**Kick-off memo: sheet-unloading robot for the rental fleet**

Our launch customer rents machines by the month to sheet-metal shops. It wants a six-axis robot on a pedestal, with a tool changer and a vacuum gripper, to take blanks off punching lines and stack them on any side. Units move between sites, are programmed by strangers and run two shifts. We plan 600 a year.

**Work**
- Payload 120 kg at 3,058 mm reach, measured to the wrist centre. The load's centre may lie 300 mm in front of the tool face and 200 mm off its axis.
- Swing 180° each way, over stacks 500 mm high beside the pedestal.
- Axis speeds of at least 100°/s for the three main axes and 150°/s for the wrist.
- Repeatability ±0.2 mm at the tool face.
- Steel blanks up to 1,400 × 400 × 2 mm, 9 kg, lightly oiled and carried level. Every suction point must hold at least twice its share.
- Tools change without a fitter, and a tool must not drop if the air fails.

**Site**
- Tool face to ISO 9409-1-125-6-M10.
- Supply 400 V three-phase, 5 kW, from a separate control cabinet; air at 6 bar.
- Pedestal and base within 1.2 × 1.2 m on a concrete floor.
- No more than 1,800 kg complete, for the customer's trucks.
- IP54 against oil mist and dust.

**Hard use**
- Renters will drive it into its limits. The mechanical stops must bear the full torque of the drives.
- Any motor can be exchanged on site without taking the arm apart.

**Cost**
- Works cost of no more than €30,000 without the cabinet. Processes and suppliers are open.

# The design

**What the brief asks of the joints**

The worst static case is 120 kg at full stretch, its centre 300 mm beyond the tool face. The payload alone puts 120 × 9.81 × 3.26 m = 3,840 N m on the shoulder, or 3,880 N m if the wrist tilts its 200 mm offset outward too. With the arm's own weight I estimate up to 9,900 N m there and 4,000 N m at the elbow. Both are to be confirmed on the first unit.

**1. Three metres of reach from a small footprint**

A gantry covering the same circle would span over 6 m on columns, which a renter can't move in a day. I take an articulated arm. The shoulder stands 325 mm in front of the swivel axis, the lower arm is 1,150 mm long, and the wrist centre lies 1,590 mm forward of the elbow and 300 mm above it. At the shoulder's forward limit of 76°, reach is 325 + 1,150 sin 76° + 1,618 = 3,059 mm. The 325 mm offset adds reach without loading the shoulder.

The pedestal is 630 mm high, so the base clears the stacks. It is a welded S235 box, 700 mm square with 10 mm walls, on a 40 mm floor plate with eight M20 anchors. The anchors are needed: I estimate 12 kN m of overturning at full stretch, and the weight of the unit with 120 kg on its tool face gives 1,660 × 9.81 × 0.5 = 8.1 kN m over the plate's edge.

**2. A shoulder without a balancer**

A spring or gas balancer would allow a smaller motor, but it adds a wearing part to a rented machine. A 48 N m servo through 233:1 at 90% gives 10,060 N m, which is just enough if the estimate holds. That leaves under 2% to spare, so weight further out decides materials.

| Axis | Needed, N m | Rated | Reducer's limit |
|---|---|---|---|
| S swivel | acceleration only | 8,390 | 12,250 |
| L shoulder | 9,900 | 10,060 | 17,500 |
| U elbow | 4,000 | 6,330 | 9,300 |
| R roll | 700 | 940 | 2,000 |
| B bend | 700 | 960 | 2,000 |
| T twist | 235 | 520 | 1,200 |

At full stretch the swivel turns an estimated 2,900 kg m², so its rated torque gives 2.9 rad/s². All reducers are bought cycloidal units whose own bearings carry the joint; at the bend axis a ball bearing also supports the fork's other cheek. Three motor sizes serve six axes, for cost. The shoulder's 72 N m brake holds 72 × 233 = 16,800 N m.

**3. Wrist motors above the elbow, reducers at the wrist**

Motors at the wrist would drag power cables through two turns of roll, and each is 130 mm square. They sit above the elbow instead. Roll's reducer is at the forearm's root. Bend and twist run through two concentric tubes, 42 and 25 mm across, to reducers at the wrist.

With the bend reducer in the elbow, the 42 mm tube would carry 2,000 N m and wind up by 8° over its 1,169 mm. With 69:1 behind it, it carries about 32 N m. The tubes end in splines, which slide as the forearm warms.

**4. Iron inboard, aluminium outboard**

Base, turret, lower arm, elbow housing and wrist base are ductile iron. Forearm, collar, wrist housing and wrist covers are A356. The forearm's 700 mm of plain tube weighs 10 kg in aluminium and would weigh 27 kg in iron. The extra 17 kg × 9.81 × 2.0 m = 330 N m is twice what the shoulder has to spare. Where the plain tube ends, the payload bends it with 1,850 N m / 177,000 mm³ = 10 MPa.

**5. Stops that renters will hit**

A fixed swivel stop would cost part of the full circle. A dog under the turret therefore swings a lever on the base against buffers on either side. At peak torque the dog pushes with 12,250 / 0.272 m = 45 kN round the swivel, or 49 kN square to the slanting lever, which bends the dog to about 370 MPa, so the dog is quenched and tempered 42CrMo4. The shoulder has polyurethane pads and the elbow bushed pins. The stops of these three axes stand 2° beyond the working range.

**6. Lost motion**

The swivel's gear pair has 0.175 mm of play on a 122.5 mm radius, before a 45:1 reducer. That gives 0.10 mm at full reach. The wheels driven by motor pinions have more play than the other gears, because the pilots of motor and reducer let the centres close up. Shims set each bevel mesh. Bevel teeth are straight, so ordinary milling cuts them.

**7. A hose that ignores twist**

Twist turns once round each way, which would wind up a hose fixed to the tool. The bought changer has a ring with a rotary union and slip ring. A stay holds this ring still on the wrist, so the hose follows only roll and bend. The changer stays locked without air.

The motor harness, 32 mm across, rises through an 88 mm tube in the swivel. It shares half a turn over 1,130 mm: 160° a metre.

**8. Holding a blank**

Six cups, 40 mm across, hang from a slotted 45 × 90 aluminium beam and two cross arms. Together they hold 486 / 88 = 5.5 times the blank. With the blank's front edge in line with the ejectors' plates, the two rear cups carry just over half of it, about 23 N each. Lifting at 3 m/s², the most allowed with a blank, raises this to 30 N. A 32 mm cup of 52 N would hold only 1.7 times that; at 40 mm, 52 × (40 / 32)² = 81 N holds 81 / 30 = 2.7 times. The front cups could be smaller, but with one size no small spare can end up at the rear.

**Making, at 600 a year**
- Housings: sand castings, since this volume doesn't pay for dies. They need draft, cores that can be supported, 3 mm of stock on machined faces, and risers or chills at heavy places.
- Spur gears: 16MnCr5, turned, hobbed, case-hardened, flanks and fits ground.
- Bevel gears: 16MnCr5, turned, milled, case-hardened, fits ground, flanks lapped in pairs, which are marked and stay together.
- Shafts, pins, flanges: turned.
- Sheet brackets and sheet covers: laser-cut, flat where possible.
- Gripper: sawn profile with slot nuts.
- Bought: motors, reducers, bearings, seals, changer, valves, ejectors, cups.

**Assembly**
1. Weld, face and drill the pedestal; bolt on the base, swivel reducer and stop lever.
2. Lower the turret; fit cable tube and swivel motor.
3. Add the lower arm with its reducer, then the shoulder motor.
4. Build the elbow on a bench with both reducers, gear stack and wrist motors; bolt it on and add its motor.
5. Fit forearm and collar, then slide in the wrist base with both drive tubes.
6. Build up the wrist, pressing its two keyed spur gears on while a reducer bore is open for an anvil. Shim the bevel pairs.
7. Fit brackets, harness and connector plate, then changer, gripper and hose.
8. Set the zeros at the gauge holes and test the brakes.

For service, prop the arm, unplug the motor and draw it out from outside. The wrist motors' guard comes off first.

**Check against the brief**
- Payload and reach: reach met, 3,059 mm. Payload to be tested, since the shoulder has under 2% to spare over an estimated load. Work that load out from the drawn arm's weights before release; above 10,060 N m the shoulder needs a larger motor or a lighter arm.
- Load centre: the wrist's rated torques cover it, see the table; the tilting load on the reducers' bearings is to be tested.
- Swing and stacks: met, ±180° from a base at 630 mm, above stacks of 500 mm.
- Speeds: gearing gives 115°/s or more on the main axes and 175°/s or more on the wrist. To be tested under load, since the motors give rated torque only to 1,500 rpm and these speeds need up to 4,470. Raising the full load at full stretch misses: 100°/s there takes 9,900 × 1.75 = 17 kW from a 7.5 kW motor. By the same sum the elbow needs 4,000 × 1.75 = 7 kW from 5.5 kW, and at 150°/s roll and bend need 700 × 2.62 = 1.8 kW each from 1.3 kW. The controller must slow these four axes under such loads; does the buyer accept that?
- Repeatability: to be tested. Hardening distorts the tooth flanks, so they are ground on the spur gears and lapped on the bevels; a supplier for this is still to be found.
- Suction: met in lifting, 2.7 at the worst cup against the 2 asked. Sideways, 3 m/s² asks 9 × 3 / 6 = 4.5 N of each cup; whether they bear twice that on oil is to be tested, and if not, the controller must slow the blank. If one rear cup fails, the other holds only 81 / 60 = 1.35 times in lifting, so the cell must stop on the vacuum switches.
- Tool face: met, with six M10 on 125 mm, an 80 mm pilot and a 10 mm dowel hole. Tool change: missed so far; the bought changer stays locked without air, but it unlocks only in a tool stand, and each unit needs one. Still to be worked out are its rests for the gripper, the face that presses the changer's interlock, its place within reach, its weight and its cost.
- Footprint: met, 1,035 × 1,040 mm including sockets, of 1,200 × 1,200 mm.
- Mass: to be weighed with the tool stand and bend stops. Without them 1,565 kg are budgeted; the castings may bring it to about 1,640, which leaves 160 kg for all three.
- 5 kW: not shown. The shoulder motor alone is rated 7.5 kW, so the cycle's mean and peak draw have to be worked out, and the controller must cap the peaks or the cabinet buffer them.
- IP54: to be tested.
- Stops: missed on bend, which has none and relies on the controller's limits. It needs fixed ones sized for its reducer's limit, and a range a few degrees shorter to make room, since at ±125° the ribs of the wrist housing all but touch the neck. Still to be worked out are buffers that stop the motor and a full load within that limit, and their seats on the neck and the wrist housing. Whether the shoulder can carry their weight is to be worked out with its load before release, as its 160 N m to spare rests on an estimate. Roll and twist also rely on the controller's limits, as is usual for axes that turn right round; beyond them roll would wind up the tool hose, so the buyer must still be asked whether roll needs a stop too. The stops of the three main axes are sized for peak torque, to be tested. After a run at speed, buffers and pins are renewed.
- Motor exchange: to be tested.
- Two shifts and moves between sites: open. The life of reducers and bearings has to be worked out, and shipping brackets for the turret's pads drawn.
- Cost: not costed; quotes must be set against the €30,000 before release. Sand castings, flat sheet, straight bevels and three motor sizes serve it.

Known weak spots:
- The harness would twist 500° a metre if its upright stretch took it all, so it needs a life test.
- The tool hose bends to about 78 mm radius near roll's limits and is a wearing part; that radius has to be checked against the conduit's rating.
- The outer cups end 700 − 695 = 5 mm inside the ends of a 1,400 mm blank. The ejectors' plates square only its long edge, so the punching line must present it within that lengthwise.
- Beyond about 100° of bend the long gripper can meet the forearm. Strangers write the cell programs, so the controller holds bend within ±95° whenever the changer reports a tool; it can't tell this gripper from another.

**Not yet in the model that follows**
1. Bend stops: draw them before release.
2. Tool stand: settle it before release.
3. Shipping brackets: draw them before release.
4. Speeds under full load, and whether roll needs a stop: get the buyer's answers before release.

design.py (build123d, millimetres) builds the pieces and their assembly, and ends with product, the parts list, where each made piece names the folder of its shop programs. Its other words: bodies: what moves as one, the first standing still; joins: how the copies of a body hold; joints: a tree, each at 0 in the pose drawn; stops: copies that meet at the end of a range; couples: gears, screws, belts and cables; followers: pushed along until they touch; order: each copy with the way it comes from, and how far; show: about six seconds of the product at work; stands: false if it is held, hung or bolted down; mounted: what a wall, door or bench holds; pushed: stays until it is moved on; yearly: how many are made in a year; spec: the ratings, loads, sizes and flows of such a product; drives: what moves each axis; tools: tool points with their payload; harnesses: wires and cables with their ends, holds and runs, cut to length. Part 1 of 5:

FILE: design.py
"""Six-axis handling robot, 120 kg at 3058 mm reach, on a pedestal, with a tool changer and a vacuum gripper for sheets."""
import math
from collections import namedtuple
from functools import cache

from build123d import *


# ---------------------------------------------------------------- axes and pose
PEDESTAL_H = 630
SHOULDER_X, SHOULDER_Z = -325, 650  # axis L from the swivel S and the base face
ARM_L = 1150  # axis L to axis U
ELBOW_RISE = 300  # axis U to the forearm line R
FOREARM_L = 1590  # axis U to the wrist centre
WRIST_L = 225  # wrist centre to the tool flange
POSE = {"S": 30, "L": 21, "U": -36, "R": 0, "B": -75, "T": 0}
GRIPPER_TURN = 30  # the gripper on the flange
RANGE = {"S": (-180, 180), "L": (-76, 60), "U": (-86, 90), "R": (-360, 360), "B": (-125, 125), "T": (-360, 360)}

FLOOR = Rot(0, 0, -POSE["S"])
BASE = FLOOR * Pos(0, 0, PEDESTAL_H)
TURRET = Pos(0, 0, PEDESTAL_H)
ARM = TURRET * Pos(SHOULDER_X, 0, SHOULDER_Z) * Rot(0, POSE["L"], 0)
ELBOW = ARM * Pos(0, 0, ARM_L) * Rot(0, POSE["U"], 0)
FOREARM = ELBOW * Pos(-FOREARM_L, 0, ELBOW_RISE)  # origin at the wrist centre
FORK = FOREARM * Rot(180, 0, 0)  # the wrist base: its gear side, +y, is the side of the main motors
WRIST = FORK * Rot(0, 90 - POSE["B"], 0)  # the flange looks along -z
FLANGE = WRIST * Rot(0, 0, 180 - POSE["T"])
TOOL = FLANGE * Rot(0, 0, -GRIPPER_TURN)
FLIP = Rot(180, 0, 0)
HERE = Location()
ON_EDGE = Rot(-90, 0, 0)  # for faces that look along y, on castings that part at x = 0


def along_x(x, y=0, z=0, way=1):
    return Plane((x, y, z), x_dir=(0, 0, 1), z_dir=(way, 0, 0)).location


def along_y(y, x=0, z=0, way=1):
    return Plane((x, y, z), x_dir=(0, 0, 1), z_dir=(0, way, 0)).location


def along_z(z, x=0, y=0, way=1):
    return Plane((x, y, z), x_dir=(1, 0, 0), z_dir=(0, 0, way)).location


def up(z):
    return Pos(0, 0, z)


def turn(angle):
    return Rot(0, 0, angle)


def polar(radius, angle, centre=(0, 0)):
    return (centre[0] + radius * math.cos(math.radians(angle)), centre[1] + radius * math.sin(math.radians(angle)))


def ring(at, circle, count, start=0, skip=()):
    return [at * Pos(*polar(circle / 2, start + 360 * k / count)) for k in range(count) if k not in skip]


def on_plate(plate, at):
    """Where the place at lies (x, y) on a plate."""
    return tuple(round(v, 4) for v in (plate.inverse() * at).position)[:2]


def strip(width, start, end):
    return [(width / 2, start), (width / 2, end), (-width / 2, end), (-width / 2, start)]


# ---------------------------------------------------------------- kinds of feature
PITCH = {3: 0.5, 4: 0.7, 5: 0.8, 6: 1, 8: 1.25, 10: 1.5, 12: 1.75, 16: 2, 20: 2.5}
TAP_DRILL = {3: 2.5, 4: 3.3, 5: 4.2, 6: 5, 8: 6.8, 10: 8.5, 12: 10.2, 16: 14, 20: 17.5}
CLEARANCE = {3: 3.4, 4: 4.5, 5: 5.5, 6: 6.6, 8: 9, 10: 11, 12: 13.5, 16: 17.5, 20: 22}
COUNTERBORE = {5: 10, 6: 11, 8: 15, 10: 18, 12: 20, 16: 26, 20: 40}
HEAD = {3: (5.5, 2.5), 4: (7, 3), 5: (8.5, 4), 6: (10, 5), 8: (13, 6), 10: (16, 8), 12: (18, 10), 16: (24, 14), 20: (30, 17)}  # across, key
WASHER_D, WASHER_T = 16, 1.6  # hard washers, captive on every M8 screw whose head would bear on aluminium
STOCK = 3  # on cast faces that are machined
DRAFT = 0.022
LEAD_IN = 0.5
PLUG_L, STUD_L = 10, 18  # threads of the grease plugs and of the clamps
ORING_CORD, FACE_CORD, FACE_GROOVE = 3, 2, (2.7, 1.5)  # on pilots; in faces, with the groove's width and depth
SQUEEZED = 0.8  # of a flat gasket's thickness
SLIP, WIDE_SLIP = 0.04, 0.16  # comes off a pilot's diameter; the wider one beyond 200, and in the wrist collar
DIAMOND, PIN_GRIP = (1.5, 0.8), 0.02  # a diamond pin: its head's diagonals, in diameters, and the interference of its p6 shank

Screws = namedtuple("Screws", "size length grip places washer", defaults=(False,))  # places lie in the joint face, z toward the heads
Holes = namedtuple("Holes", "kind d depth places")  # drill, flat, ream, gauge (reamed down to the drill's point) or tap; places at the mouths, z out of the metal
Seat = namedtuple("Seat", "name at d depth cast hole fit", defaults=(0, 0, False))  # at: its floor; cast: cored width; hole: opening in the floor
Flat = namedtuple("Flat", "name at length width depth")
Turned = namedtuple("Turned", "outside inside grooves bore_grooves", defaults=((), (), ()))  # rows (d, from, to); d may be a pair, for a cone
Sheet = namedtuple("Sheet", "t outline holes leg leg_holes windows radius", defaults=((), (), (), (), 0))  # holes (x, y, d); a leg stands up along y = 0


def tapped(s, through=0):
    """Threads for the screws: blind, or through a wall so thick."""
    return [Holes("tap", s.size, math.ceil((through or s.length - s.grip) + 2 * PITCH[s.size]), s.places)]


def cleared(s, sunk=0):
    """Clearance holes for the screws, with counterbores so deep."""
    holes = [Holes("drill", CLEARANCE[s.size], s.grip + 1, [p * up(s.grip) for p in s.places])]
    wide = WASHER_D + 1 if s.washer else COUNTERBORE.get(s.size)
    return [Holes("flat", wide, sunk, [p * up(s.grip + sunk) for p in s.places])] + holes if sunk else holes


def ported(places, sunk, depth, spot=20):
    """M10 holes in spot faces, for grease plugs and studs."""
    return [Holes("flat", spot, sunk, [p * up(sunk) for p in places]), Holes("tap", 10, depth, places)]


def greased(places, sunk, depth, spot=20):
    """Ports for grease plugs, drilled on so deep into a gear room."""
    return ported(places, sunk, PLUG_L + 3, spot) + [Holes("drill", TAP_DRILL[10], depth, places)]


def zero_hole(at, depth=12):
    """Each joint has one in both its links. At the joint's zero the two line up, or stand side by side, and take the mastering gauge's pins."""
    return Holes("gauge", 6, depth, [at])


# ---------------------------------------------------------------- motors and reducers, sizes
Motor = namedtuple("Motor", "flange corner plate body stator brake cap length pilot circle shaft reach shoulder key key_at end torque amps")  # rated N m and A
HEAVY = Motor(196, 232, 18, 204, 170, 222, 100, 258, 114.3, 200, 28, 85, 15, (8, 7, 40), 55, 8, 48, 18)  # S and L
BIG = HEAVY._replace(flange=180, corner=230, body=176, brake=228, length=270, torque=35, amps=13)  # U
SMALL = Motor(130, 165, 12, 126, 96, 130, 68, 165, 110, 145, 22, 44, 8, (6, 6, 25), 26, 6, 8.3, 5)  # R, B and T
MOTOR_OF = {"S": HEAVY, "L": HEAVY, "U": BIG, "R": SMALL, "B": SMALL, "T": SMALL}
MOTOR_RING = {HEAVY: 118, BIG: 118, SMALL: 114}  # bore of the O-ring in the flange
KEY_SEAT = {5: 3, 6: 3.5, 8: 4}  # depth in the shaft, DIN 6885
KEYWAY = {5: 2.3, 6: 2.8, 8: 3.3}  # depth in the hub

# A reducer's z runs from its carrier's face into the unit. sleeve: the input's outside, bore, from, to. peak: N m at start and stop.
# ring: bore of the O-ring in the carrier's face. end: the wall that closes a turning case.
Reducer = namedtuple("Reducer", "carrier body flange pilot start front back length sleeve ratio peak ring end", defaults=(0, 0))
S_RED = Reducer(390, 450, 480, 412, 14, 65, 105, 130, (130, 104, -12, 125), 45, 12250)
L_RED = Reducer(290, 325, 376, 320, 12, 50, 80, 130, (60, 28, -10, 126), 233, 17500, 228, 3)
U_RED = Reducer(220, 260, 310, 255, 10, 50, 78, 120, (60, 28, 15, 135), 201, 9300, 158)
R_RED = Reducer(216, 225, 260, 224, 16, 20, 40, 75, (70, 48, 5, 90), 65, 2000, 158)
B_RED = Reducer(130, 160, 204, 160, 12, 38, 56, 74, (40, 17, 4, 70), 69, 2000, 118, 3)
T_RED = Reducer(120, 138, 170, 132, 5, 6, 21, 44, (36, 17, 8, 56), 41, 1200, 78)
CASE_PORTS = {S_RED: [along_y(S_RED.body / 2 - 2, 0, 40)], L_RED: [along_x(way * (L_RED.body / 2 - 2), 0, 24, way) for way in (1, -1)]}  # for grease

# ---------------------------------------------------------------- stops, 2 degrees beyond the controller's limits of S, L and U
# They bear the loaded arm's weight and the drive's peak torque. After a run into one at speed, its buffers and pins are renewed.
EAR_REACH, EAR_HOLE, STOP_R, OVERRUN = 226, 208, 212, 2
BUFFER_D, BUFFER_H = 40, 30
PAD_W, PAD_L, PAD_PLATE = 44, 84, 6  # the shoulder's buffers: 12 MPa under the loaded arm
PAD_SCREWS = Screws(8, 20, PAD_PLATE, [Pos(0, y) for y in (-24, 24)])
STOP_PIN_D, STOP_SOCKET, STOP_FREE = 30, 42, 30
STOP_PIN = Turned([(STOP_PIN_D - SLIP, -STOP_SOCKET, STOP_FREE)])
STOP_PIN_HOLES = [Holes("drill", 9, STOP_SOCKET + STOP_FREE + 1, [up(STOP_FREE)])]


def buffer_seat(angle, way):
    """Where a buffer stands (x, z, the angle it faces) to meet the flank of an ear that arrives at this angle. way: 1 anticlockwise."""
    facing = angle - way * 110.5
    return (*polar(-BUFFER_H, facing, polar(22, angle + way * 90, polar(STOP_R, angle, (SHOULDER_X, SHOULDER_Z)))), facing)


# The swivel turns half round each way, so its stop is a lever, which the turret's dog swings against the buffers on the far side.
DOG_D, DOG_R = 40, 272
LEVER_X, LEVER_Z, LEVER_L, LEVER_T, LEVER_R = 450, 255, 195, 25, (32, 15)
LEVER_PIVOT = Seat("pivot", up(-1), STOP_PIN_D + 0.1, LEVER_T + 1, 26, 26, True)  # a running fit, after plating
LEVER_TAPER = math.degrees(math.asin((LEVER_R[0] - LEVER_R[1]) / LEVER_L))
DOG_END = Vector(LEVER_X, 0) - Vector(*polar(DOG_R, -OVERRUN))
LEVER_SWING = round(math.degrees(math.atan2(DOG_END.Y, DOG_END.X) + math.asin((LEVER_R[0] + DOG_D / 2) / DOG_END.length)) - LEVER_TAPER, 1)
LEVER_AT = along_z(LEVER_Z, LEVER_X)
LEVER_PIN = LEVER_AT * up(LEVER_T + 0.5 - STOP_FREE)
BLOCK_TOP, STOP_DRAFT = 292, 1.5
BLOCK_OUTLINE = [(-72, 0), (-164, 0), (-164, 60), (-112, 60)]  # along and out from the seat of its buffers
BLOCKS = {way: LEVER_AT * turn(way * (LEVER_TAPER - LEVER_SWING)) * Pos(0, way * (LEVER_R[0] + BUFFER_H), LEVER_T / 2) for way in (1, -1)}
S_BUFFERS = [at * Pos(x, 0) * Rot(way * (90 - STOP_DRAFT), 0, 0) for way, at in BLOCKS.items() for x in (-98, -140)]
S_ZERO, L_ZERO, U_ZERO = (322, -115), 206, -71  # the zero holes: place on the turret, radius above the shoulder, angle round the elbow


# ---------------------------------------------------------------- pedestal
FLOOR_T = 40
FLOOR_OUTLINE = [(way * x, way * y) for way in (1, -1) for x, y in ((330, -520), (500, -180), (500, 180), (330, 520))]
COLUMN, COLUMN_T = 700, 10
TOP_PLATE, TOP_T, TOP_STOCK = 760, 28, 2  # faced after welding
COLUMN_H = PEDESTAL_H - FLOOR_T - TOP_T
GUSSET = Sheet(COLUMN_T, [(0, 0), (140, 0), (140, 20), (20, 420), (0, 420)])  # a brace under the connector box, and its twin opposite
COLUMN_WALL = Sheet(COLUMN_T, [(0, 0), (COLUMN - COLUMN_T, 0), (COLUMN - COLUMN_T, COLUMN_H), (0, COLUMN_H)])
ANCHORS = [Pos(a * x, b * y, FLOOR_T) for x, y in ((290, 460), (425, 200)) for a in (-1, 1) for b in (-1, 1)]
JACKS = [Pos(x, y, FLOOR_T) for x in (-155, 155) for y in (-460, 460)]  # threads for levelling screws

# ---------------------------------------------------------------- base
FOOT, FOOT_CORNER, FOOT_H = 640, 60, 38
DRUM_D, BASE_H, BASE_ROOM_D, BASE_ROOM_H = 524, 195, 492, 144
BOX_X, BOX_W, BOX_H = 500, 380, 188
BOX_ROOM_W, BOX_ROOM = 330, (24, 164)
PANEL_Z = sum(BOX_ROOM) / 2
PANEL_FACE = along_x(BOX_X, 0, PANEL_Z) * turn(-90)  # x across, y up, z out of the box
PANEL_OUTLINE, PANEL_HOLES = [(-186, -92), (186, -92), (186, 92), (-186, 92)], [(x, y, 6.6) for x in (-176, 0, 176) for y in (-82, 82)]
PANEL_GASKET = Sheet(2, PANEL_OUTLINE, PANEL_HOLES, windows=[(0, 0, BOX_ROOM_W, BOX_ROOM[1] - BOX_ROOM[0])])
PANEL = PANEL_FACE * up(SQUEEZED * PANEL_GASKET.t)
S_AT = along_z(BASE_H + S_RED.back, way=-1)
FOOT_SCREWS = Screws(20, 65, 35, [turn(a) * along_z(0, *p) for a in range(0, 360, 90) for p in ((285, 235), (235, 285))])
FOOT_WASHER = (21, 37, 3)
S_CASE = Screws(16, 60, 40, ring(along_z(BASE_H), 448, 16, 11.25))
PANEL_SCREWS = Screws(6, 14, 4 + SQUEEZED * PANEL_GASKET.t, [PANEL_FACE * Pos(x, y) for x, y, _ in PANEL_HOLES])
LEVER_SCREW = Screws(8, 90, STOP_SOCKET + STOP_FREE + 4, [LEVER_PIN * up(-STOP_SOCKET)])
ROOF_FACE, ROOF_WAY_D = along_z(BOX_H + 3, 450, 122), 60  # a spare way for the user's cables
ROOF_OUTLINE = [(42, -42), (42, 42), (32, 52), (-32, 52), (-42, 42), (-42, -42), (-32, -52), (32, -52)]
ROOF_COVER = Sheet(3, ROOF_OUTLINE, [(x, y, 6.6) for x in (-29, 29) for y in (-39, 39)])
ROOF_GASKET = Sheet(1, ROOF_OUTLINE, ROOF_COVER.holes + [(0, 0, ROOF_WAY_D)])
ROOF_SCREWS = Screws(6, 14, ROOF_COVER.t + SQUEEZED * ROOF_GASKET.t, [ROOF_FACE * Pos(x, y) for x, y, _ in ROOF_COVER.holes])
DRUM_RIB_X, DRUM_RIB_W, DRUM_RIB_H = -300, 40, 185
EARTH_AT = along_z(BOX_H - 14, 445, -90)
EARTH_SCREW = Screws(6, 35, 12, [EARTH_AT])  # through the box's roof, with two nuts inside
EARTH_NUTS = [along_z(BOX_ROOM[1] - drop, EARTH_AT.position.X, EARTH_AT.position.Y, -1) for drop in (0, 6.2)]
# the second set lies in four of the reducer's screw holes, outside its O-ring
BASE_TOOLING = [Holes("drill", 8, 48, [along_z(FOOT_H + 2, x, y) for x in (-120, 120) for y in (-295, 295)]), Holes("drill", 8, 62, [at * up(STOCK) for at in S_CASE.places[1::4]])]
BASE_SEATS = [
    Flat("mounting face", along_z(0, (BOX_X - FOOT / 2) / 2, 0, -1), BOX_X + FOOT / 2 + 40, FOOT + 40, STOCK),
    Seat("reducer face", along_z(BASE_H), DRUM_D + 10, STOCK, hole=400),
    Seat("reducer pilot", along_z(168), S_RED.pilot, 27, 402, 402, True),
    Seat("seal seat", along_z(150), 120, 12, 108, 108, True),
    Flat("panel face", PANEL_FACE, BOX_W + 30, BOX_H + 30, 8),
    Seat("lever boss", LEVER_AT, 72, STOCK),
    Seat("pin socket", LEVER_SCREW.places[0], STOP_PIN_D, LEVER_Z - LEVER_SCREW.places[0].position.Z, 0, 0, True),
    Seat("roof pad", ROOF_FACE, 134, STOCK),
    Seat("roof way", ROOF_FACE * up(-28), ROOF_WAY_D, 28),
]
BASE_CLAMP = along_z(BOX_ROOM[0], 252)
BASE_HOLES = ([Holes("tap", 10, 28, [along_z(0, BASE_CLAMP.position.X, 0, -1)])] + cleared(FOOT_SCREWS, 4) + tapped(S_CASE) + tapped(PANEL_SCREWS)
              + [Holes("ream", 16, 42, [along_z(FOOT_H + 1, 0, y) for y in (-297, 297)]), Holes("flat", 20, 2, [EARTH_AT * up(EARTH_SCREW.grip + 2)])]
              + cleared(EARTH_SCREW) + tapped(EARTH_SCREW, 10) + tapped(LEVER_SCREW) + tapped(ROOF_SCREWS)
              + [Holes("tap", 10, 17, S_BUFFERS), zero_hole(along_z(BLOCK_TOP + 1, *S_ZERO))])
SOCKETS, SOCKET_PITCH = [Pos(-125, 0), Pos(-55, 0)], (130, 83)  # motor power in size 24B and encoders in size 10B, so that their plugs can't be swapped
SOCKET_SCREWS = Screws(4, 10, 5, [PANEL * up(4) * s * Pos(x, way * pitch / 2) for s, pitch in zip(SOCKETS, SOCKET_PITCH) for x in (-16, 16) for way in (-1, 1)])
USER_SOCKET, AIR_INLET = Pos(5, 30), Pos(5, -30)
BOARD_W, BOARD_H, BOARD_X, BOARD_T, STANDOFF_H = 110, 100, 98, 1.6, 10
BOARD_HOLES = [(x, y) for x in (-50, 50) for y in (-45, 45)]
CELL_AT = (-44, 20)
CELL_PEGS = [(CELL_AT[0] + x, CELL_AT[1] + y, 2.64) for x, y in ((2.75, 6), (49.23, -6))]
CONNECTOR_PLATE = Sheet(4, PANEL_OUTLINE, PANEL_HOLES + [(5, 30, 20.4), (5, -30, 20.4)], windows=[(s.position.X, 0, 36, pitch - 17) for s, pitch in zip(SOCKETS, SOCKET_PITCH)])
CONNECTOR_PLATE_HOLES = [Holes("tap", 4, 6, [PANEL.inverse() * p for p in SOCKET_SCREWS.places]), Holes("tap", 3, 6, [along_z(4, BOARD_X + x, y) for x, y in BOARD_HOLES])]

# ---------------------------------------------------------------- turret
SHOULDER = (SHOULDER_X, SHOULDER_Z)
WALL_Y = -130  # the wall's inner face, and the parting
WALL_FACE, WALL_LEAN = (-243, SHOULDER_Z), 0.145  # the outer face at the height of the axis
WALL_EDGE = [*(polar(178, a, SHOULDER) for a in (92, 122, 152, 182, 208)), (-474, 522), (-512, 478), (-526, 428), (-505, 368), (-440, 336), (-300, 327), (-100, 324), (100, 324),
             (240, 325), (276, 348), (258, 440), (196, 565), (90, 682), (-20, 752), (-155, 804)]
WALL_CROWN = [*(polar(160, a, SHOULDER) for a in (92, 122, 152, 182, 208)), (-442, 520), (-452, 472), (-456, 432), (-446, 392), (-408, 366), (-290, 352), (-100, 346), (70, 346),
              (160, 348), (190, 368), (174, 432), (118, 530), (30, 625), (-65, 695), (-178, 765)]
WALL_T = 20
WEB_T, WEB_X, WEB_HOLE = 18, -215, (-465, 425, 50)  # closes the wall's hollow to a box from the chin back to WEB_X, but for a core hole
RECESS_D, RECESS_Y, RECESS_TIP = 298, -168, (-305, 500, 76)  # the tip makes room for the motor's plugs
CABLE_HOLE = (-160, 470, 74)
DECK = [(-375, WALL_Y), (-300, -245), (-190, -296), (170, -296), (265, -235), (301, -170), (302.5, WALL_Y), (293, 150), (200, 262), (-130, 262), (-368, 25)]
DECK_Z, DECK_TOP, DECK_ROOM, PAD_ROOM = 315, 370, 345, 374
SWIVEL_BOSS_D, GEAR_ROOM_D = 414, 304
CARRIER_Z = S_AT.position.Z
S_GEARS = (2.5, 22, 98)  # module, pinion, centre gear
S_MOTOR_ANGLE, S_MOTOR_Z = 20, 405
S_MOTOR_XY = polar(S_GEARS[0] * (S_GEARS[1] + S_GEARS[2]) / 2, S_MOTOR_ANGLE)
S_MOTOR = along_z(S_MOTOR_Z, *S_MOTOR_XY) * turn(S_MOTOR_ANGLE)
L_MOTOR = along_y(RECESS_Y, *SHOULDER, -1) * turn(180)
L_FACE = WALL_Y - 6
L_AT = along_y(L_FACE, *SHOULDER)
TUBE_SEAT_Z = 364
S_CARRIER = Screws(16, 70, 46, ring(along_z(CARRIER_Z), 350, 18, S_MOTOR_ANGLE, (0, 1, 17)))
L_CARRIER = Screws(12, 55, 32, ring(L_AT * FLIP, 260, 24, 7.5))
S_MOTOR_SCREWS = Screws(12, 35, HEAVY.plate, ring(S_MOTOR, HEAVY.circle, 4, 45))
L_MOTOR_SCREWS = Screws(12, 35, HEAVY.plate, ring(L_MOTOR, HEAVY.circle, 4, 45))
TURRET_CLAMPS = [along_z(S_MOTOR_Z, 225, -82) * turn(25), along_z(360, 262, 160) * turn(128), along_z(360, 70, 226) * turn(180)]
L_EARS, L_EAR_Y = (162, -14), -6  # the lower arm's ears, which meet two buffers on a cast block
L_SEATS = [buffer_seat(ear - end + way * OVERRUN, way) for ear, end, way in zip(L_EARS, RANGE["L"], (1, -1))]
L_BUFFERS = [Pos(x, L_EAR_Y, z) * Rot(0, 90 - facing, 0) * Rot(-STOP_DRAFT, 0, 0) for x, z, facing in L_SEATS]
BUFFER_SCREWS = PAD_SCREWS._replace(places=[at * p for at in L_BUFFERS for p in PAD_SCREWS.places])
STOP_END, STOP_POCKET = L_EAR_Y + PAD_L / 2 + 4, (-359, 388)
DOG_AT = along_z(DECK_Z + STOP_SOCKET, -DOG_R, 0, -1)
DOG = Turned([(DOG_D + 0.06, 0, DOG_AT.position.Z - LEVER_Z - 1)])
LUG_X = 345
LIFTING_PADS, LIFTING_Z = [(-225, -295, -1), (215, -295, -1), (-130, 261, 1), (215, 261, 1)], 336  # x, face, side; for the shipping brackets
TURRET_PLUG = along_z(364, -100, 40)
WALL_PADS, WALL_PAD_Z, WALL_PAD_Y = (-46, 46), (415, 470), -286
TURRET_TOOLING = [Holes("drill", 8, 62, [along_z(372, x, y) for x, y in ((-270, 50), (-125, 225), (175, 228), (269, -20))]),
                  Holes("drill", 8, 60, [along_y(WALL_PAD_Y - 1, x, z, -1) for x in WALL_PADS for z in WALL_PAD_Z] + [along_y(-181, SHOULDER_X + x, 852, -1) for x in (-32, 32)])]
TURRET_SEATS = [
    Seat("swivel pilot", S_AT, S_RED.carrier, 6, 0, 250, True),
    Flat("gate", along_x(LUG_X, WALL_Y, 342), 100, 300, STOCK),
    Seat("dog socket", DOG_AT, DOG_D, STOP_SOCKET, 0, 0, True),
    Seat("zero lug", along_z(345, *S_ZERO), 32, 25),
    Seat("motor face", S_MOTOR, 238, 8),
    Seat("motor pilot", S_MOTOR * up(-8), HEAVY.pilot, 8, 0, 0, True),
    Seat("pinion way", S_MOTOR * up(-26), 66, 18),
    Seat("tube collar", along_z(TUBE_SEAT_Z), 132, 48),
    Seat("tube seat", along_z(348), 100, 16, 0, 0, True),
    Seat("shoulder pilot", L_AT, L_RED.carrier, 6, 0, 100, True),
    Seat("recess floor", L_MOTOR, 282, STOCK, hole=100),
    Seat("motor pilot", L_MOTOR * up(-8), HEAVY.pilot, 8, 100, 100, True),
]
SWIVEL_HOLES = cleared(S_CARRIER, 74)
TURRET_HOLES = cleared(L_CARRIER) + tapped(S_MOTOR_SCREWS) + tapped(L_MOTOR_SCREWS) + ported(TURRET_CLAMPS, 10, STUD_L + 3, 26) + ported([TURRET_PLUG], 6, 18)
TURRET_JIG_HOLES = tapped(BUFFER_SCREWS) + [Holes("tap", 16, 30, [along_y(y + way, x + dx, LIFTING_Z, way) for x, y, way in LIFTING_PADS for dx in (-32, 32)]),
                                            zero_hole(along_z(345, *S_ZERO), 30), zero_hole(along_y(-179, SHOULDER_X, SHOULDER_Z + L_ZERO, -1), 50)]
SEAL_TRACK = 30  # hardened so far, behind a 20 degree lead-in for the lip
CABLE_TUBE = Turned([((94, 100 - SLIP), -7, 1), (100 - SLIP, 1, 219), (128, 219, 227)], [(88, -7, 219), ((88, 98), 219, 227)], [(97, 209, 211.7)])
CLAMP_H, HARNESS_D, HOSE_D = 36, (32, 29, 26), 40
TUBE_SPOTS = [(*polar(58, 65 + 90 * k), CLEARANCE[5]) for k in range(4)]
DIAPHRAGM = Sheet(2, 128, TUBE_SPOTS + [(0, 0, HARNESS_D[0])])  # stretches over the plugs, and closes the tube's mouth round the harness
DIAPHRAGM_RING = Sheet(3, 128, TUBE_SPOTS + [(0, 0, 98)])
TUBE_SCREWS = Screws(5, 20, 8 + SQUEEZED * DIAPHRAGM.t + DIAPHRAGM_RING.t, [Pos(x, y, TUBE_SEAT_Z) for x, y, _ in TUBE_SPOTS])
CABLE_TUBE_HOLES = cleared(TUBE_SCREWS._replace(places=[up(CABLE_TUBE.outside[-1][1] - TUBE_SEAT_Z) * p for p in TUBE_SCREWS.places]))
CENTRE_GEAR_SCREWS = Screws(8, 30, 21, ring(along_z(CARRIER_Z + 12), 142, 8))

# ---------------------------------------------------------------- lower arm
# z, half width, near side, far side
ARM_ROWS = [(-150, 62, 22, 78), (-80, 138, -5, 114), (10, 174, -28, 138), (120, 174, -50, 151), (230, 156, -78, 156), (340, 142, -89, 156), (450, 136, -92, 156), (560, 134, -92, 158),
            (670, 134, -86, 162), (770, 136, -58, 169), (860, 141, 2, 177), (950, 150, 62, 182), (1030, 158, 100, 180), (1100, 160, 112, 172)]
ARM_ROOM = [(-85, 112, 18, 98), (10, 157, 17, 125), (110, 162, 17, 138), (200, 149, -4, 144), (290, 135, -54, 145), (380, 128, -78, 145), (470, 124, -81, 145), (570, 123, -80, 147),
            (670, 123, -73, 151), (770, 125, -44, 158), (860, 129, 17, 166), (955, 137, 79, 170), (1050, 145, 116, 166)]
LOWER_HUB_D, UPPER_HUB_D = 384, 360
HUB_FACE = L_FACE + L_RED.back
SEAM_Y = 82  # the elbow housing's face
U_FACE = SEAM_Y + U_RED.back
RIM_D, RIM_Y, RIM_WALL = UPPER_HUB_D + 10, SEAM_Y + 4, 14  # the cut that clears the elbow housing, and the wall behind it
COVER_Z, COVER_Y, COVER_D = 715, -54, 132
WINDOW_Z, WINDOW_Y, WINDOW_D = (400, COVER_Z), 191, 84  # core holes
L_ON_ARM = along_y(L_FACE)
U_ON_ARM = along_y(U_FACE, 0, ARM_L, -1)
L_CASE = Screws(12, 50, 30, ring(along_y(HUB_FACE, way=-1), 350, 24, 7.5))
U_CARRIER = Screws(12, 45, 22, ring(U_ON_ARM * FLIP, 185, 16))
COVER_AT = along_y(COVER_Y, 0, COVER_Z, -1)
COVER_SCREWS = Screws(6, 12, 3, ring(COVER_AT, 112, 4, 45))
RAIL_AT = along_y(WINDOW_Y)
RAIL_SCREWS = Screws(6, 14, 4, [p for z in WINDOW_Z for p in ring(RAIL_AT * Pos(z, 0), 120, 4, 45)])
RAIL_CLAMPS = [RAIL_AT * Pos(z, 0, 4) for z in (WINDOW_Z[0] - 15, WINDOW_Z[1] + 15)]
ARM_EARS = [*((0, angle, L_EAR_Y, PAD_L, EAR_REACH + 10) for angle in L_EARS), (ARM_L, 193, 154, 34, EAR_REACH)]  # hub, angle, y, width, reach; they also hold the casting on the mill
U_STOPS = [along_y(y, *polar(STOP_R, angle, (0, ARM_L)), -1) for angle, y in ((-90, 48), (-52, SEAM_Y + 4))]
STOP_SCREWS = LEVER_SCREW._replace(places=[at * up(-STOP_SOCKET) for at in U_STOPS])
ARM_BOSSES = [along_x(212, 156, ARM_L - 10), along_x(188, 156, ARM_L - 120), along_x(-152, 76, 925, -1)]  # for the user's cable clamps
ARM_PLUG = along_y(192, 0, ARM_L)
ARM_TOOLING = [Holes("drill", 8, PAD_L + 8, [along_y(y - width / 2 - 4, *polar(EAR_HOLE, a + spread, (0, z)), -1) for z, a, y, width, _ in ARM_EARS for spread in (-3, 3)])]
ARM_SEATS = [
    Flat("gate", along_z(2 - LOWER_HUB_D / 2, 0, -20, -1), 100, 110, 6),
    Seat("shoulder face", along_y(HUB_FACE, way=-1), LOWER_HUB_D + 4, 18, hole=314),
    Seat("shoulder pilot", along_y(-4, way=-1), L_RED.pilot, 52, 314, 314, True),
    Seat("elbow rim", along_y(RIM_Y, 0, ARM_L, -1), RIM_D, 18, hole=310),
    Seat("elbow pilot", U_ON_ARM, U_RED.carrier, 6, 0, 130, True),
    Seat("stop pad", U_STOPS[0], 54, 24),
    Seat("stop pad", U_STOPS[1], 50, 20),
    *(Seat("stop socket", at, STOP_PIN_D, STOP_SOCKET, 0, 0, True) for at in STOP_SCREWS.places),
    Seat("cover recess", COVER_AT, COVER_D + 6, 36, WINDOW_D, WINDOW_D),
    *(Seat("rail pad", RAIL_AT * Pos(z, 0), 160, 6, hole=WINDOW_D) for z in WINDOW_Z),
]
ARM_HOLES = tapped(L_CASE) + cleared(U_CARRIER, 18) + tapped(COVER_SCREWS) + tapped(RAIL_SCREWS) + tapped(STOP_SCREWS) + greased([ARM_PLUG], 8, 22)
ARM_JIG_HOLES = [Holes("tap", 6, 12, ARM_BOSSES), zero_hole(along_y(-91, 0, L_ZERO, -1)), zero_hole(along_y(52, *polar(STOP_R, U_ZERO, (0, ARM_L)), -1), 14)]
ARM_COVER = Sheet(3, COVER_D, [(*polar(56, 45 + 90 * k), 6.6) for k in range(4)])
HARNESS_RAIL = Sheet(4, [(325, -40), (345, -60), (770, -60), (790, -40), (790, 40), (770, 60), (345, 60), (325, 40)],
                     [(p.position.Z, p.position.X, 6.6) for p in RAIL_SCREWS.places] + [(p.position.Z, 0, 11) for p in RAIL_CLAMPS])

# ---------------------------------------------------------------- elbow housing
NOSE_X, NOSE_D, BACK_X = -320, 290, -150
BACK_OUTLINE = [(0, 157), (45, 154), (80, 140), (112, 85), (142, 20), (146, -56), (135, -100), (92, -112), (0, -117)]  # half of it, about the forearm line
CHEEK_EDGE = [*(polar(UPPER_HUB_D / 2 - 1, a) for a in range(90, -151, -30)), (-205, -30), (-268, 58), (-306, 150), (-308, 240), (-250, 285), (-185, 240), (-150, 178), (-80, 172)]
CHEEK_CROWN = [*(polar(166, a) for a in range(90, -151, -30)), (-188, -18), (-245, 68), (-284, 152), (-286, 228), (-250, 262), (-200, 226), (-158, 162), (-80, 156)]
CHEEK_Y, CHEEK_LEAN = -66, (0.19, -0.12)
CHEEK_RECESS_D = 298
CHEEK_ROOM = [(-172, -5), (-192, -5), (-240, 70), (-268, 150), (-125, 150), (-158, 75)]
U_ON_ELBOW = along_y(U_FACE, way=-1)
U_MOTOR = along_y(-5, way=-1) * turn(-45)
R_FACE = NOSE_X - 5
R_AT = along_x(R_FACE, 0, ELBOW_RISE)
ELBOW_GEARS = (2, 28, 56)  # module, pinion, wheel
MOTOR_ANGLE = {"R": 0, "B": 125, "T": -125}
WRIST_MOTORS = {axis: along_x(BACK_X, 0, ELBOW_RISE) * Pos(*polar(ELBOW_GEARS[0] * (ELBOW_GEARS[1] + ELBOW_GEARS[2]) / 2, a)) for axis, a in MOTOR_ANGLE.items()}
U_CASE = Screws(12, 50, 28, ring(along_y(SEAM_Y), 285, 16))
R_CASE = Screws(8, 30, 20, ring(R_AT * up(R_RED.back) * FLIP, 243, 16, 11.25))
U_MOTOR_SCREWS = Screws(12, 35, BIG.plate, ring(U_MOTOR, BIG.circle, 4, 45))
WRIST_MOTOR_SCREWS = Screws(8, 22, SMALL.plate, [p for m in WRIST_MOTORS.values() for p in ring(m, SMALL.circle, 4, 45)])
PORT_AT, PORT_R, PORT_STEP, PORT_WAY_D = along_y(-150, -216, 149, -1), (66, 58), 72, 104
PORTS, AIR_PORT = [(36, 14), (-1, 17), (-38, 3)], Pos(33, -20, 4)  # the spare user ports, blanked and with nothing behind them
PORT_SPOTS = [(89, 0), (29, 56), (29, -56), (-83, 0)]
PORT_SCREWS = Screws(5, 12, 4, [PORT_AT * Pos(*p) for p in PORT_SPOTS])
PORT_PLATE = Sheet(4, None, [(*p, 5.5) for p in PORT_SPOTS] + [(*p, 22) for p in PORTS])
PORT_PLATE_HOLES = [Holes("tap", 10, 7, [AIR_PORT])]
CHEEK_PAD = along_y(-118, -181, 18, -1)
VALVE_PAD, GUARD_PAD = along_y(-165, -235, 325, -1), along_y(175, -225, 250)
VALVE_PAD_SCREWS = Screws(8, 16, 4, [VALVE_PAD * Pos(0, y) for y in (-25, 25)])
GUARD_T = 6
GUARD_SCREWS = Screws(8, 16, GUARD_T, ring(GUARD_PAD, 64, 4, 45))
ELBOW_EARS = [(50, 80), (172, 40)]  # angle, width; they meet the stop pins on the lower arm
ELBOW_LUGS = [(way * 162, z) for way, z in ((1, 340), (-1, 252))]
ELBOW_RIBS, ELBOW_RIB_Z = (-282, -240), 458
RIM_PLUG = along_y(31) * turn(125) * along_x(UPPER_HUB_D / 2 + 1)
ELBOW_PLUGS = [GUARD_PAD * up(-6), VALVE_PAD * up(-6), U_MOTOR * Pos(-106, 0, -1)]  # two for the spur gears, one for the elbow's reducer
ELBOW_TOOLING = [Holes("drill", 8, 50, [along_y(10, x, z) for x, z in ((-242, 138), (-216, 130), (-190, 138), (-232, 112), (-200, 112))]
                       + [along_y(24, x, ELBOW_RIB_Z) for x in ELBOW_RIBS]),
                 Holes("drill", 8, 40, [along_x(-280, y, z) for y, z in ELBOW_LUGS])]
MOTOR_WALL = Flat("motor wall", along_x(BACK_X, 0, 325), 284, 340, 9)
ELBOW_SEATS = [
    Seat("reducer face", along_y(SEAM_Y), UPPER_HUB_D + 8, STOCK, hole=240),
    Seat("reducer pilot", along_y(38), U_RED.pilot, 44, 246, 246, True),
    Seat("guard pad", GUARD_PAD, 104, STOCK),
    Seat("motor face", U_MOTOR, 238, STOCK, hole=100),
    Seat("motor pilot", U_MOTOR * up(-8), BIG.pilot, 8, 100, 100, True),
    Seat("port face", PORT_AT, 216, STOCK, hole=100),
    Seat("valve pad", VALVE_PAD, 92, STOCK),
    Seat("nose", along_x(NOSE_X, 0, ELBOW_RISE, -1), NOSE_D + 20, 7, hole=250),
    Seat("roll reducer face", R_AT * up(R_RED.back) * FLIP, R_RED.flange + 2, 35, 256, 216),
    Seat("roll reducer pilot", R_AT * up(R_RED.length + 2) * FLIP, R_RED.pilot, 37, 216, 216, True),
    MOTOR_WALL,
    *(Seat("pinion way", m * up(-22), 66, 22) for m in WRIST_MOTORS.values()),
    *(Seat("motor pilot", m * up(-7), SMALL.pilot, 7, 66, 66, True) for m in WRIST_MOTORS.values()),
]
ELBOW_JIG_HOLES = tapped(WRIST_MOTOR_SCREWS) + [Holes("tap", 6, 12, [CHEEK_PAD * Pos(x, 0) for x in (-26, 26)]), Holes("tap", 10, PLUG_L + 3, [RIM_PLUG]), Holes("drill", TAP_DRILL[10], 60, [RIM_PLUG]),
                                                zero_hole(along_y(-23, *polar(STOP_R, U_ZERO), -1), 25), zero_hole(along_y(NOSE_D / 2 + 1, NOSE_X + 12, ELBOW_RISE), 9)]
ELBOW_HOLES = (tapped(U_CASE) + tapped(R_CASE) + tapped(U_MOTOR_SCREWS) + tapped(PORT_SCREWS) + tapped(VALVE_PAD_SCREWS) + tapped(GUARD_SCREWS)
               + greased(ELBOW_PLUGS[:2], 6, 22) + greased(ELBOW_PLUGS[2:], 1, 31))
VALVE_TOP, REGULATOR = 478, (-300, 328)
VALVE_BRACKET_AT = Plane((0, VALVE_PAD.position.Y - 4, VALVE_TOP), x_dir=(1, 0, 0), z_dir=(0, 1, 0)).location  # y runs down from the bend
VALVE_AT = along_y(VALVE_PAD.position.Y - 4, -205, 405, -1)
VALVE_SCREWS = Screws(6, 16, 4, [VALVE_AT * FLIP * Pos(20, y) for y in (-80, 80)])
VALVE_BRACKET = Sheet(4, [(-100, 8), (-100, 270), (-135, 270), (-345, 160), (-345, 8)],
                      [(p.position.X, VALVE_TOP - p.position.Z, CLEARANCE[s.size]) for s in (VALVE_PAD_SCREWS, VALVE_SCREWS) for p in s.places]
                      + [(REGULATOR[0], VALVE_TOP - REGULATOR[1], 11), (VALVE_PAD.position.X, VALVE_TOP - VALVE_PAD.position.Z, 24)],
                      [(-100, 8), (-100, 30), (-280, 60), (-300, 175), (-345, 175), (-345, 8)], [(-324, 149, 11)])
ELBOW_HOSE_CLAMP = along_z(VALVE_TOP, -324, -20)
# The guard's arm runs back along the far side and rises at a slant; its leg crosses behind the wrist motors, and carries a rail that slants down over the elbow's motor.
SLANT, GUARD_REACH = Rot(0, -30, 0), 285
GUARD_LOW, GUARD_HIGH, GUARD_LEG = 95, 178, 285  # the leg's edges, square to the slant, and its length
GUARD_Y = GUARD_PAD.position.Y + GUARD_T
GUARD_AT = SLANT * along_y(GUARD_Y, GUARD_REACH, 0, -1)  # x up, y forward from the bend
GUARD_ARM = [(112, 258), (-135, 258), (-185, 295), (-270, 295), (-270, 205), (-165, 190), (139, 190)]  # x, z
GUARD_CLAMPS = [along_y(GUARD_Y, 0, 238) * turn(40), SLANT * along_x(GUARD_REACH - GUARD_T, 100, 140, -1) * turn(90)]
CABLE_RAIL_T, CABLE_RAIL_Y, CABLE_RAIL_Z, CABLE_RAIL_W, CABLE_RAIL_L = 5, -116, 120, 36, 335
CABLE_RAIL_AT = SLANT * along_y(CABLE_RAIL_Y, GUARD_REACH + CABLE_RAIL_T, CABLE_RAIL_Z) * turn(180)
CABLE_RAIL_SPOTS = (32, 57)  # from its bend
CABLE_RAIL_SCREWS = Screws(6, 12, CABLE_RAIL_T, [SLANT * along_x(GUARD_REACH, CABLE_RAIL_Y + y, CABLE_RAIL_Z) for y in CABLE_RAIL_SPOTS])
GUARD = Sheet(GUARD_T, [(GUARD_HIGH, 16), (GUARD_HIGH, 36), *(on_plate(GUARD_AT, Pos(x, 0, z)) for x, z in GUARD_ARM), (GUARD_LOW, 16)],
              [(*on_plate(GUARD_AT, p), 9) for p in GUARD_SCREWS.places] + [(*on_plate(GUARD_AT, GUARD_PAD), 24), (*on_plate(GUARD_AT, GUARD_CLAMPS[0]), 11)],
              [(GUARD_HIGH, 16), (GUARD_HIGH, GUARD_LEG - 70), (GUARD_HIGH - 35, GUARD_LEG), (GUARD_LOW, GUARD_LEG), (GUARD_LOW, 16)],
              [(on_plate(GUARD_AT, GUARD_CLAMPS[1])[0], GUARD_Y - GUARD_CLAMPS[1].position.Y, 11)], radius=10)
GUARD_HOLES = tapped(CABLE_RAIL_SCREWS._replace(places=[GUARD_AT.inverse() * p for p in CABLE_RAIL_SCREWS.places]), GUARD_T)
CABLE_RAIL = Sheet(CABLE_RAIL_T, strip(CABLE_RAIL_W, 10, CABLE_RAIL_L), (), strip(CABLE_RAIL_W, 10, 70), [(0, y, CLEARANCE[6]) for y in CABLE_RAIL_SPOTS])

# gears behind the roll reducer, z toward the motors
GEAR_X = R_FACE + R_RED.sleeve[3]
GEARS_AT = along_x(GEAR_X, 0, ELBOW_RISE)
OUTER_TUBE, INNER_TUBE = (42, 204, 1373, 32.5), (25, 249, 1407, 16)  # across, from, to, socket of the bevel pinion
TUBE_WALL, TUBE_SOCKET = 5, 40
# The tubes end in splines of module 1. They find the gears' bores by their cones, the inner one first, and slide there as the forearm warms.
SPLINE_L, SPLINE_LEAD, SPLINE_PLAY = 30, (2, 3), 0.02
RELIEF_L, RELIEF_DEPTH, RELIEF_R = 18, 2.4, 2  # run-out of the hob
R_GEAR_CIRCLE = 88
R_GEAR_SCREWS = Screws(5, 20, 12, ring(GEARS_AT, R_GEAR_CIRCLE, 6))
BACKLASH, BEVEL_BACKLASH = 0.025, 0.03
WHEEL_BACKLASH = 0.15  # off the four wheels that motor pinions drive: their meshes take up the play of a motor's and a reducer's pilot
Gear = namedtuple("Gear", "module teeth low high blank key spline backlash", defaults=(0, 0, BACKLASH))  # teeth from low to high; spline: teeth in the bore
# The roll gear sits on the rim of the reducer's input flange. Each of the other two runs in the one before it, on a bearing between a shoulder and a snap ring, behind a seal.
TWIST_BEARING, ROLL_SEAL, BEND_SEAL = 24, 18, 44
R_GEAR = Gear(2, 56, 0, 18, Turned([(106, -4, 0), (116, 0, 18)], [(100, -4, 0), (71.988, 0, 9), (67, 9, 11), (72, 11, ROLL_SEAL)]), backlash=WHEEL_BACKLASH)
B_GEAR = Gear(2, 56, 22, 40, Turned([(55.012, -5, 9), ((58, 60), 9, 12), (60, 12, 22), (116, 22, 40), (70, 40, BEND_SEAL)],
                                    [((45, 40), -5, -1), (40, -1, 18), (50, 18, TWIST_BEARING), (54.988, TWIST_BEARING, BEND_SEAL)], [(53.8, -1.6, 0)], [(56.2, 34, 35.6)]), spline=OUTER_TUBE[0] - 2, backlash=WHEEL_BACKLASH)

T_GEAR = Gear(2, 56, 46, 61, Turned([(35.012, 20, 34), ((38, 40), 34, 37), (40, 37, 46), (116, 46, 61)],
                                    [((29, 23), 20, 24), (23, 24, 54), (32, 54, 61)], [(33.8, 22.4, TWIST_BEARING)]), spline=INNER_TUBE[0] - 2, backlash=WHEEL_BACKLASH)
# pinions: z runs from the motor's flange along its shaft
PINIONS = {axis: Gear(2, 28, end - 19, end, Turned([(36, SMALL.shoulder, end - 19), (60, end - 19, end)] + [(36, end, 46)] * (end < 46), [(22, SMALL.shoulder, max(end, 46))]), 6)
           for axis, end in (("R", 86), ("B", 64), ("T", 42))}
S_PINION = Gear(*S_GEARS[:2], 60, 87, Turned([(44, HEAVY.shoulder, 60), (60, 60, 87)], [(28, HEAVY.shoulder, 87)]), 8)
CENTRE_GEAR = Gear(S_GEARS[0], S_GEARS[2], 7, 31, Turned([(176, -4, 7), (250, 7, 31)], [(160, -4, 0), (106, 0, 31)]), backlash=WHEEL_BACKLASH)

# ---------------------------------------------------------------- forearm; x from the wrist centre
ROOT_X, COLLAR_X, NECK_X = FOREARM_L + R_FACE, 318, 196
FOREARM_BORE, SPIGOT_D = 112, 126
FOREARM_SKIN = [(92, COLLAR_X + 18), (75.5, COLLAR_X + 18), (75.5, COLLAR_X + 23), (69, COLLAR_X + 33), (75, 1050), (82, 1062), (85, ROOT_X - 36), (89, ROOT_X - 28), (89, ROOT_X - 22), (122, ROOT_X - 22)]  # radius, x
FOREARM_ROOM = [(68, ROOT_X), (62, 1050), (FOREARM_BORE / 2, COLLAR_X + 30)]
R_CARRIER = Screws(8, 40, 22, ring(along_x(ROOT_X, way=-1), 196, 20, 9), True)
FOREARM_RIB, FOREARM_RIB_TOP = (ROOT_X - 138, ROOT_X - 40), 104
COLLAR_SKIN = [(82, NECK_X), (82, 288, 3), (92, 292), (92, COLLAR_X)]  # radius, x
COLLAR_BORE = [(SPIGOT_D, NECK_X, NECK_X + 16), (120, NECK_X + 16, COLLAR_X - 10), (SPIGOT_D, COLLAR_X - 10, COLLAR_X)]
COLLAR_SCREWS = Screws(8, 35, 18, ring(along_x(COLLAR_X), 168, 12, 15), True)
NECK_SCREWS = Screws(8, 35, 16, ring(along_x(NECK_X, way=-1), 145, 12, 15))
POST_LEAN, POST_H = 45, 145  # it leans to the hose's side, and lets the tool changer pass when the wrist bends up
POST_AT = Rot(POST_LEAN, 0, 0) * along_z(80, 274)
BALL_H = 20
POST_JOINT, STAY_JOINT = (up(BALL_H) * turn(swing) * Rot(0, tilt, 0) * up(4) for swing, tilt in ((50, 3), (-8, 32)))  # as the two clamps' ball joints are set
HOSE_POST, POST_FLATS = Turned([(16, -18, -4), (13, -4, 0), (30, 0, 10), ((30, 18), 10, 24), (18, 24, POST_H)]), 27
POST_HOLES = [Holes("tap", 10, STUD_L + 3, [up(POST_H)])]
COLLAR_HOLES = tapped(COLLAR_SCREWS) + tapped(NECK_SCREWS)
POST_SEAT = [Holes("flat", 32, 13, [POST_AT * up(13)]), Holes("tap", 16, 25, [POST_AT])]
COLLAR_PAD, NECK_PAD = Flat("pad", along_y(-86, 272, 0, -1), 92, 26, 4), Flat("pad", along_y(79, NECK_X - 8), 70, 50, 4)
COLLAR_PAD_HOLES, NECK_PAD_HOLES = ([Holes("tap", 6, 8, [pad.at * Pos(x, 0) for x in (-half, half)])] for pad, half in ((COLLAR_PAD, 22), (NECK_PAD, 9)))

# ---------------------------------------------------------------- wrist
NECK_D, HEAD_D, HEAD_Y = 104, 144, 50
FORK_Y, GEAR_FACE_Y = 56, 78
B_AT = along_y(4 - HEAD_Y, way=-1)
RING_Y = B_AT.position.Y - B_RED.front
T_FACE = 208
T_AT = along_z(-T_FACE)
NOSE_Z = T_RED.back - T_FACE
BARREL_D, B_CIRCLE = 148, 182
SPUR_STEP = 60  # cross shaft to idler to layshaft
CROSS_AT, IDLER_AT, LAY_AT = (along_y(0, 0, -k * SPUR_STEP) for k in range(3))
LAY_BOSS_D, LAY_BOSS_Y, LAY_BOSS_TOP = 94, HEAD_Y - 5, -77
NECK_BEARINGS = (88, 170)
NECK_SKIN = [(0, 30), (NECK_D / 2 - 4, 30), (NECK_D / 2, 76), (NECK_D / 2, 140, 40), (64, NECK_X - 21)]
NECK_BORE = 79
NECK_SEAT = Seat("bearing seat", along_x(NECK_BEARINGS[0]), 85, NECK_X + 6 - NECK_BEARINGS[0], NECK_BORE, NECK_BORE, True)
B_CARRIER = Screws(10, 70, 55, ring(B_AT, 104, 16, -90, (0, 1, 8, 15)))  # none over the neck's bore
B_DOWEL, T_DOWEL = B_AT * Pos(0, 52), T_AT * Pos(-49, 0)
B_CASE = Screws(8, 35, B_RED.back - B_RED.front, ring(along_y(RING_Y, way=-1), B_CIRCLE, 12, 15), True)
T_CASE = Screws(6, 20, 8, ring(along_z(NOSE_Z, way=-1), 153, 12, 15))
FLANGE_SCREWS = Screws(8, 20, 8, ring(T_AT * FLIP, 98, 12, 15))
CARTRIDGE_SCREWS = Screws(5, 30, 22, ring(up(HEAD_Y), 66, 4, 45))
CROSS_SCREWS, LAY_SCREWS = (CARTRIDGE_SCREWS._replace(places=[at * p for p in CARTRIDGE_SCREWS.places]) for at in (CROSS_AT, LAY_AT))
# The gear cover and the cheek under it run from the bend axis down on to the barrel. Half outlines: corners (up, across, radius)
GEAR_COVER_EDGE = [(74, 0, 200), (72, 52, 14), (20, 84, 50), (-55, 82, 120), (-172, 50, 24), (-174, 0, 200)]
GEAR_ROOM_EDGE, GEAR_ROOM_H = [(47, 38, 12), (14, 62, 30), (-52, 58, 100), (-158, 34, 36)], 24
GEAR_COVER_H, GEAR_COVER_DRAFT, GEAR_COVER_LEDGE = 36, 6, 13
FACET_X, FACET_ANGLE = 20, 13
GASKET_T, FORK_BEARING_D = 1, 100
GEAR_FACE = along_y(GEAR_FACE_Y)
GEAR_COVER_AT = GEAR_FACE * up(SQUEEZED * GASKET_T)
GEAR_COVER_NOTCHES = [Pos(x, way * y) * turn(way * outward) for x, y, outward in ((63, 47, 30), (-45, 72, 97), (-162, 40, 142)) for way in (1, -1)]
GEAR_COVER_SCREWS = Screws(5, 25, GEAR_COVER_LEDGE + SQUEEZED * GASKET_T, [GEAR_FACE * at for at in GEAR_COVER_NOTCHES])
GEAR_COVER_PLUGS = [along_y(-82, -15, 11, -1), Pos(-132, -60.5, 11) * turn(-105) * along_x(0)]
GEAR_COVER_DOWELS = [(-85, -62), (-85, 62)]
GEAR_COVER_FACE = Flat("joint face", along_z(0, -50, 0, -1), 264, 180, 2 * STOCK)
IDLER_SEAT = Seat("seat of the idler's pin", along_z(GEAR_ROOM_H + 6, -SPUR_STEP, 0, -1), 17, 6, 0, 0, True)
HEAD_PLUG, BARREL_PLUGS = along_z(HEAD_D / 2 - 4, 0, 5), [along_y(-82, x, -124, -1) for x in (-14, 14)]
STAY_X, STAY_T = 80, 5  # the face on the barrel that takes the hose stay
STAY_PAD = Flat("stay pad", along_x(STAY_X, 61, -151), 60, 44, STOCK)
STAY_SCREWS = Screws(6, 16, STAY_T, [STAY_PAD.at * Pos(x, 0) for x in (-9, 9)])
WRIST_BASE_SEATS = [
    Seat("reducer side", along_y(-HEAD_Y, way=-1), HEAD_D + 4, 6, hole=80),
    Seat("reducer pilot", B_AT, B_RED.carrier, 4, 0, 80, True),
    Seat("cartridge side", along_y(HEAD_Y), HEAD_D + 4, 6, hole=46),
    Seat("cartridge seat", along_y(28), 54, 22, 46, 46, True),
    NECK_PAD,
]
WRIST_BASE_HOLES = tapped(B_CARRIER) + tapped(CROSS_SCREWS) + greased([HEAD_PLUG], 4, 30) + NECK_PAD_HOLES + [Holes("ream", 10, 12, [B_DOWEL])]
WRIST_SEATS = [
    Seat("bend reducer face", along_y(RING_Y, way=-1), B_RED.flange + 6, 6, hole=150),
    Seat("bend reducer seat", along_y(4 - FORK_Y, way=-1), B_RED.body, 32, 154, 154, True),
    Flat("cover face", GEAR_FACE * Pos(-52, 0), 262, 180, 9),
    STAY_PAD,
    Seat("cartridge way", along_y(FORK_Y - 4), 91, 26, 88, 88),
    Seat("bearing seat", along_y(68), FORK_BEARING_D, 10, 91, 91, True),
    Seat("seal seat", along_y(59), 95, 9, 91, 91, True),
    Seat("cartridge recess", LAY_AT * up(HEAD_Y), 81, 28, 46, 46),
    Seat("cartridge seat", LAY_AT * up(20), 54, 30, 46, 46, True),
    Seat("twist reducer face", along_z(NOSE_Z, way=-1), T_RED.flange + 10, 6, hole=70),
    Seat("twist reducer pilot", along_z(T_RED.length + 1 - T_FACE, way=-1), T_RED.pilot, 24, 124, 60, True),
]
WRIST_TOOLING = [Holes("drill", 6.8, 32 + 2 * STOCK, [B_CASE.places[k] * up(2 * STOCK) for k in range(-4, 4)])]
CHEEK_TOOLING = [Holes("drill", 5, 26, [GEAR_FACE * Pos(x, way * y) for x, y in ((62, 12), (56, 30), (-108, 59)) for way in (1, -1)])]  # under the gasket
WRIST_HOLES = (CHEEK_TOOLING + tapped(B_CASE) + tapped(T_CASE) + tapped(LAY_SCREWS) + tapped(GEAR_COVER_SCREWS) + greased(BARREL_PLUGS, 8, 58)
               + [Holes("ream", 12, 17, [IDLER_AT * up(GEAR_FACE_Y)]), Holes("ream", 6, 9, [GEAR_FACE * Pos(*p) for p in GEAR_COVER_DOWELS])])
WRIST_JIG_HOLES = tapped(STAY_SCREWS) + [zero_hole(along_x(-84, 67, 0, -1), 10), zero_hole(along_x(T_RED.flange / 2, 0, NOSE_Z + 10), 10)]
BEND_COVER_H, BEND_RIM_H, BEND_SEAT_H = 38, 30, 20
BEND_COVER_SKIN = [(B_RED.flange / 2, 0), (B_RED.flange / 2 - 1, BEND_RIM_H, 4), (76, BEND_RIM_H, 4), (70, BEND_COVER_H, 6), (0, BEND_COVER_H)]  # radius, z
BEND_COVER_ROOM = [(0, 28), (62, 28, 5), (70, BEND_SEAT_H)]
BEND_COVER_AT = B_AT * up(B_RED.back)
BEND_COVER_SCREWS = Screws(5, 30, 22, ring(BEND_COVER_AT, B_CIRCLE, 4))
BEND_COVER_HOLES = (cleared(BEND_COVER_SCREWS._replace(places=ring(HERE, B_CIRCLE, 4)), BEND_RIM_H - BEND_COVER_SCREWS.grip)
                    + [Holes("flat", WASHER_D + 1, 11, ring(FLIP, B_CIRCLE, 12, 15)), Holes("tap", 10, PLUG_L + 3, [up(BEND_COVER_H)])])
GEAR_COVER_HOLES = [Holes("flat", 12, 2, [at * up(GEAR_COVER_LEDGE + 2) for at in GEAR_COVER_NOTCHES]),
                    Holes("tap", 5, 5, [Pos(*p, GEAR_COVER_H) for p in ((-45, 0), (-85, 32), (-85, -32))]), Holes("ream", 6, 8, [Pos(*p) * FLIP for p in GEAR_COVER_DOWELS])]
GEAR_COVER_JIG_HOLES = [*cleared(GEAR_COVER_SCREWS._replace(grip=GEAR_COVER_LEDGE, places=GEAR_COVER_NOTCHES)),
                        Holes("tap", 10, PLUG_L + 3, GEAR_COVER_PLUGS), Holes("drill", TAP_DRILL[10], 25, GEAR_COVER_PLUGS)]
# Tool face to ISO 9409-1-125-6-M10: rim 160, pilot 80 H7, dowel hole 10 H7
FLANGE_T = WRIST_L - T_FACE
TOOL_FLANGE = Turned([(160, -4, FLANGE_T)], [(T_RED.carrier, -4, 0), (0, 0, 9), (80, 9, FLANGE_T)])
CHANGER_SCREWS = Screws(10, 45, 31, ring(along_z(-WRIST_L, way=-1), 125, 6, 30 - GRIPPER_TURN))
TOOL_FLANGE_HOLES = cleared(Screws(8, 20, 8, ring(HERE, 98, 12, 15)), 9) + [Holes("tap", 10, 25, ring(up(FLANGE_T), 125, 6, 30)), Holes("ream", 10, 10, [Pos(62.5, 0, FLANGE_T)]),
                                                                            Holes("ream", 6, FLANGE_T + 1, [Pos(T_DOWEL.position.X, 0, FLANGE_T)])]
FLANGE_ZERO_HOLE = zero_hole(along_x(-80, 0, 7, -1), 8)

# bevel gears: z runs from the cones' apex along the shaft
Bevel = namedtuple("Bevel", "teeth face front shaft key pin", defaults=(None, None))  # key: (z, length); pin: (d, z)
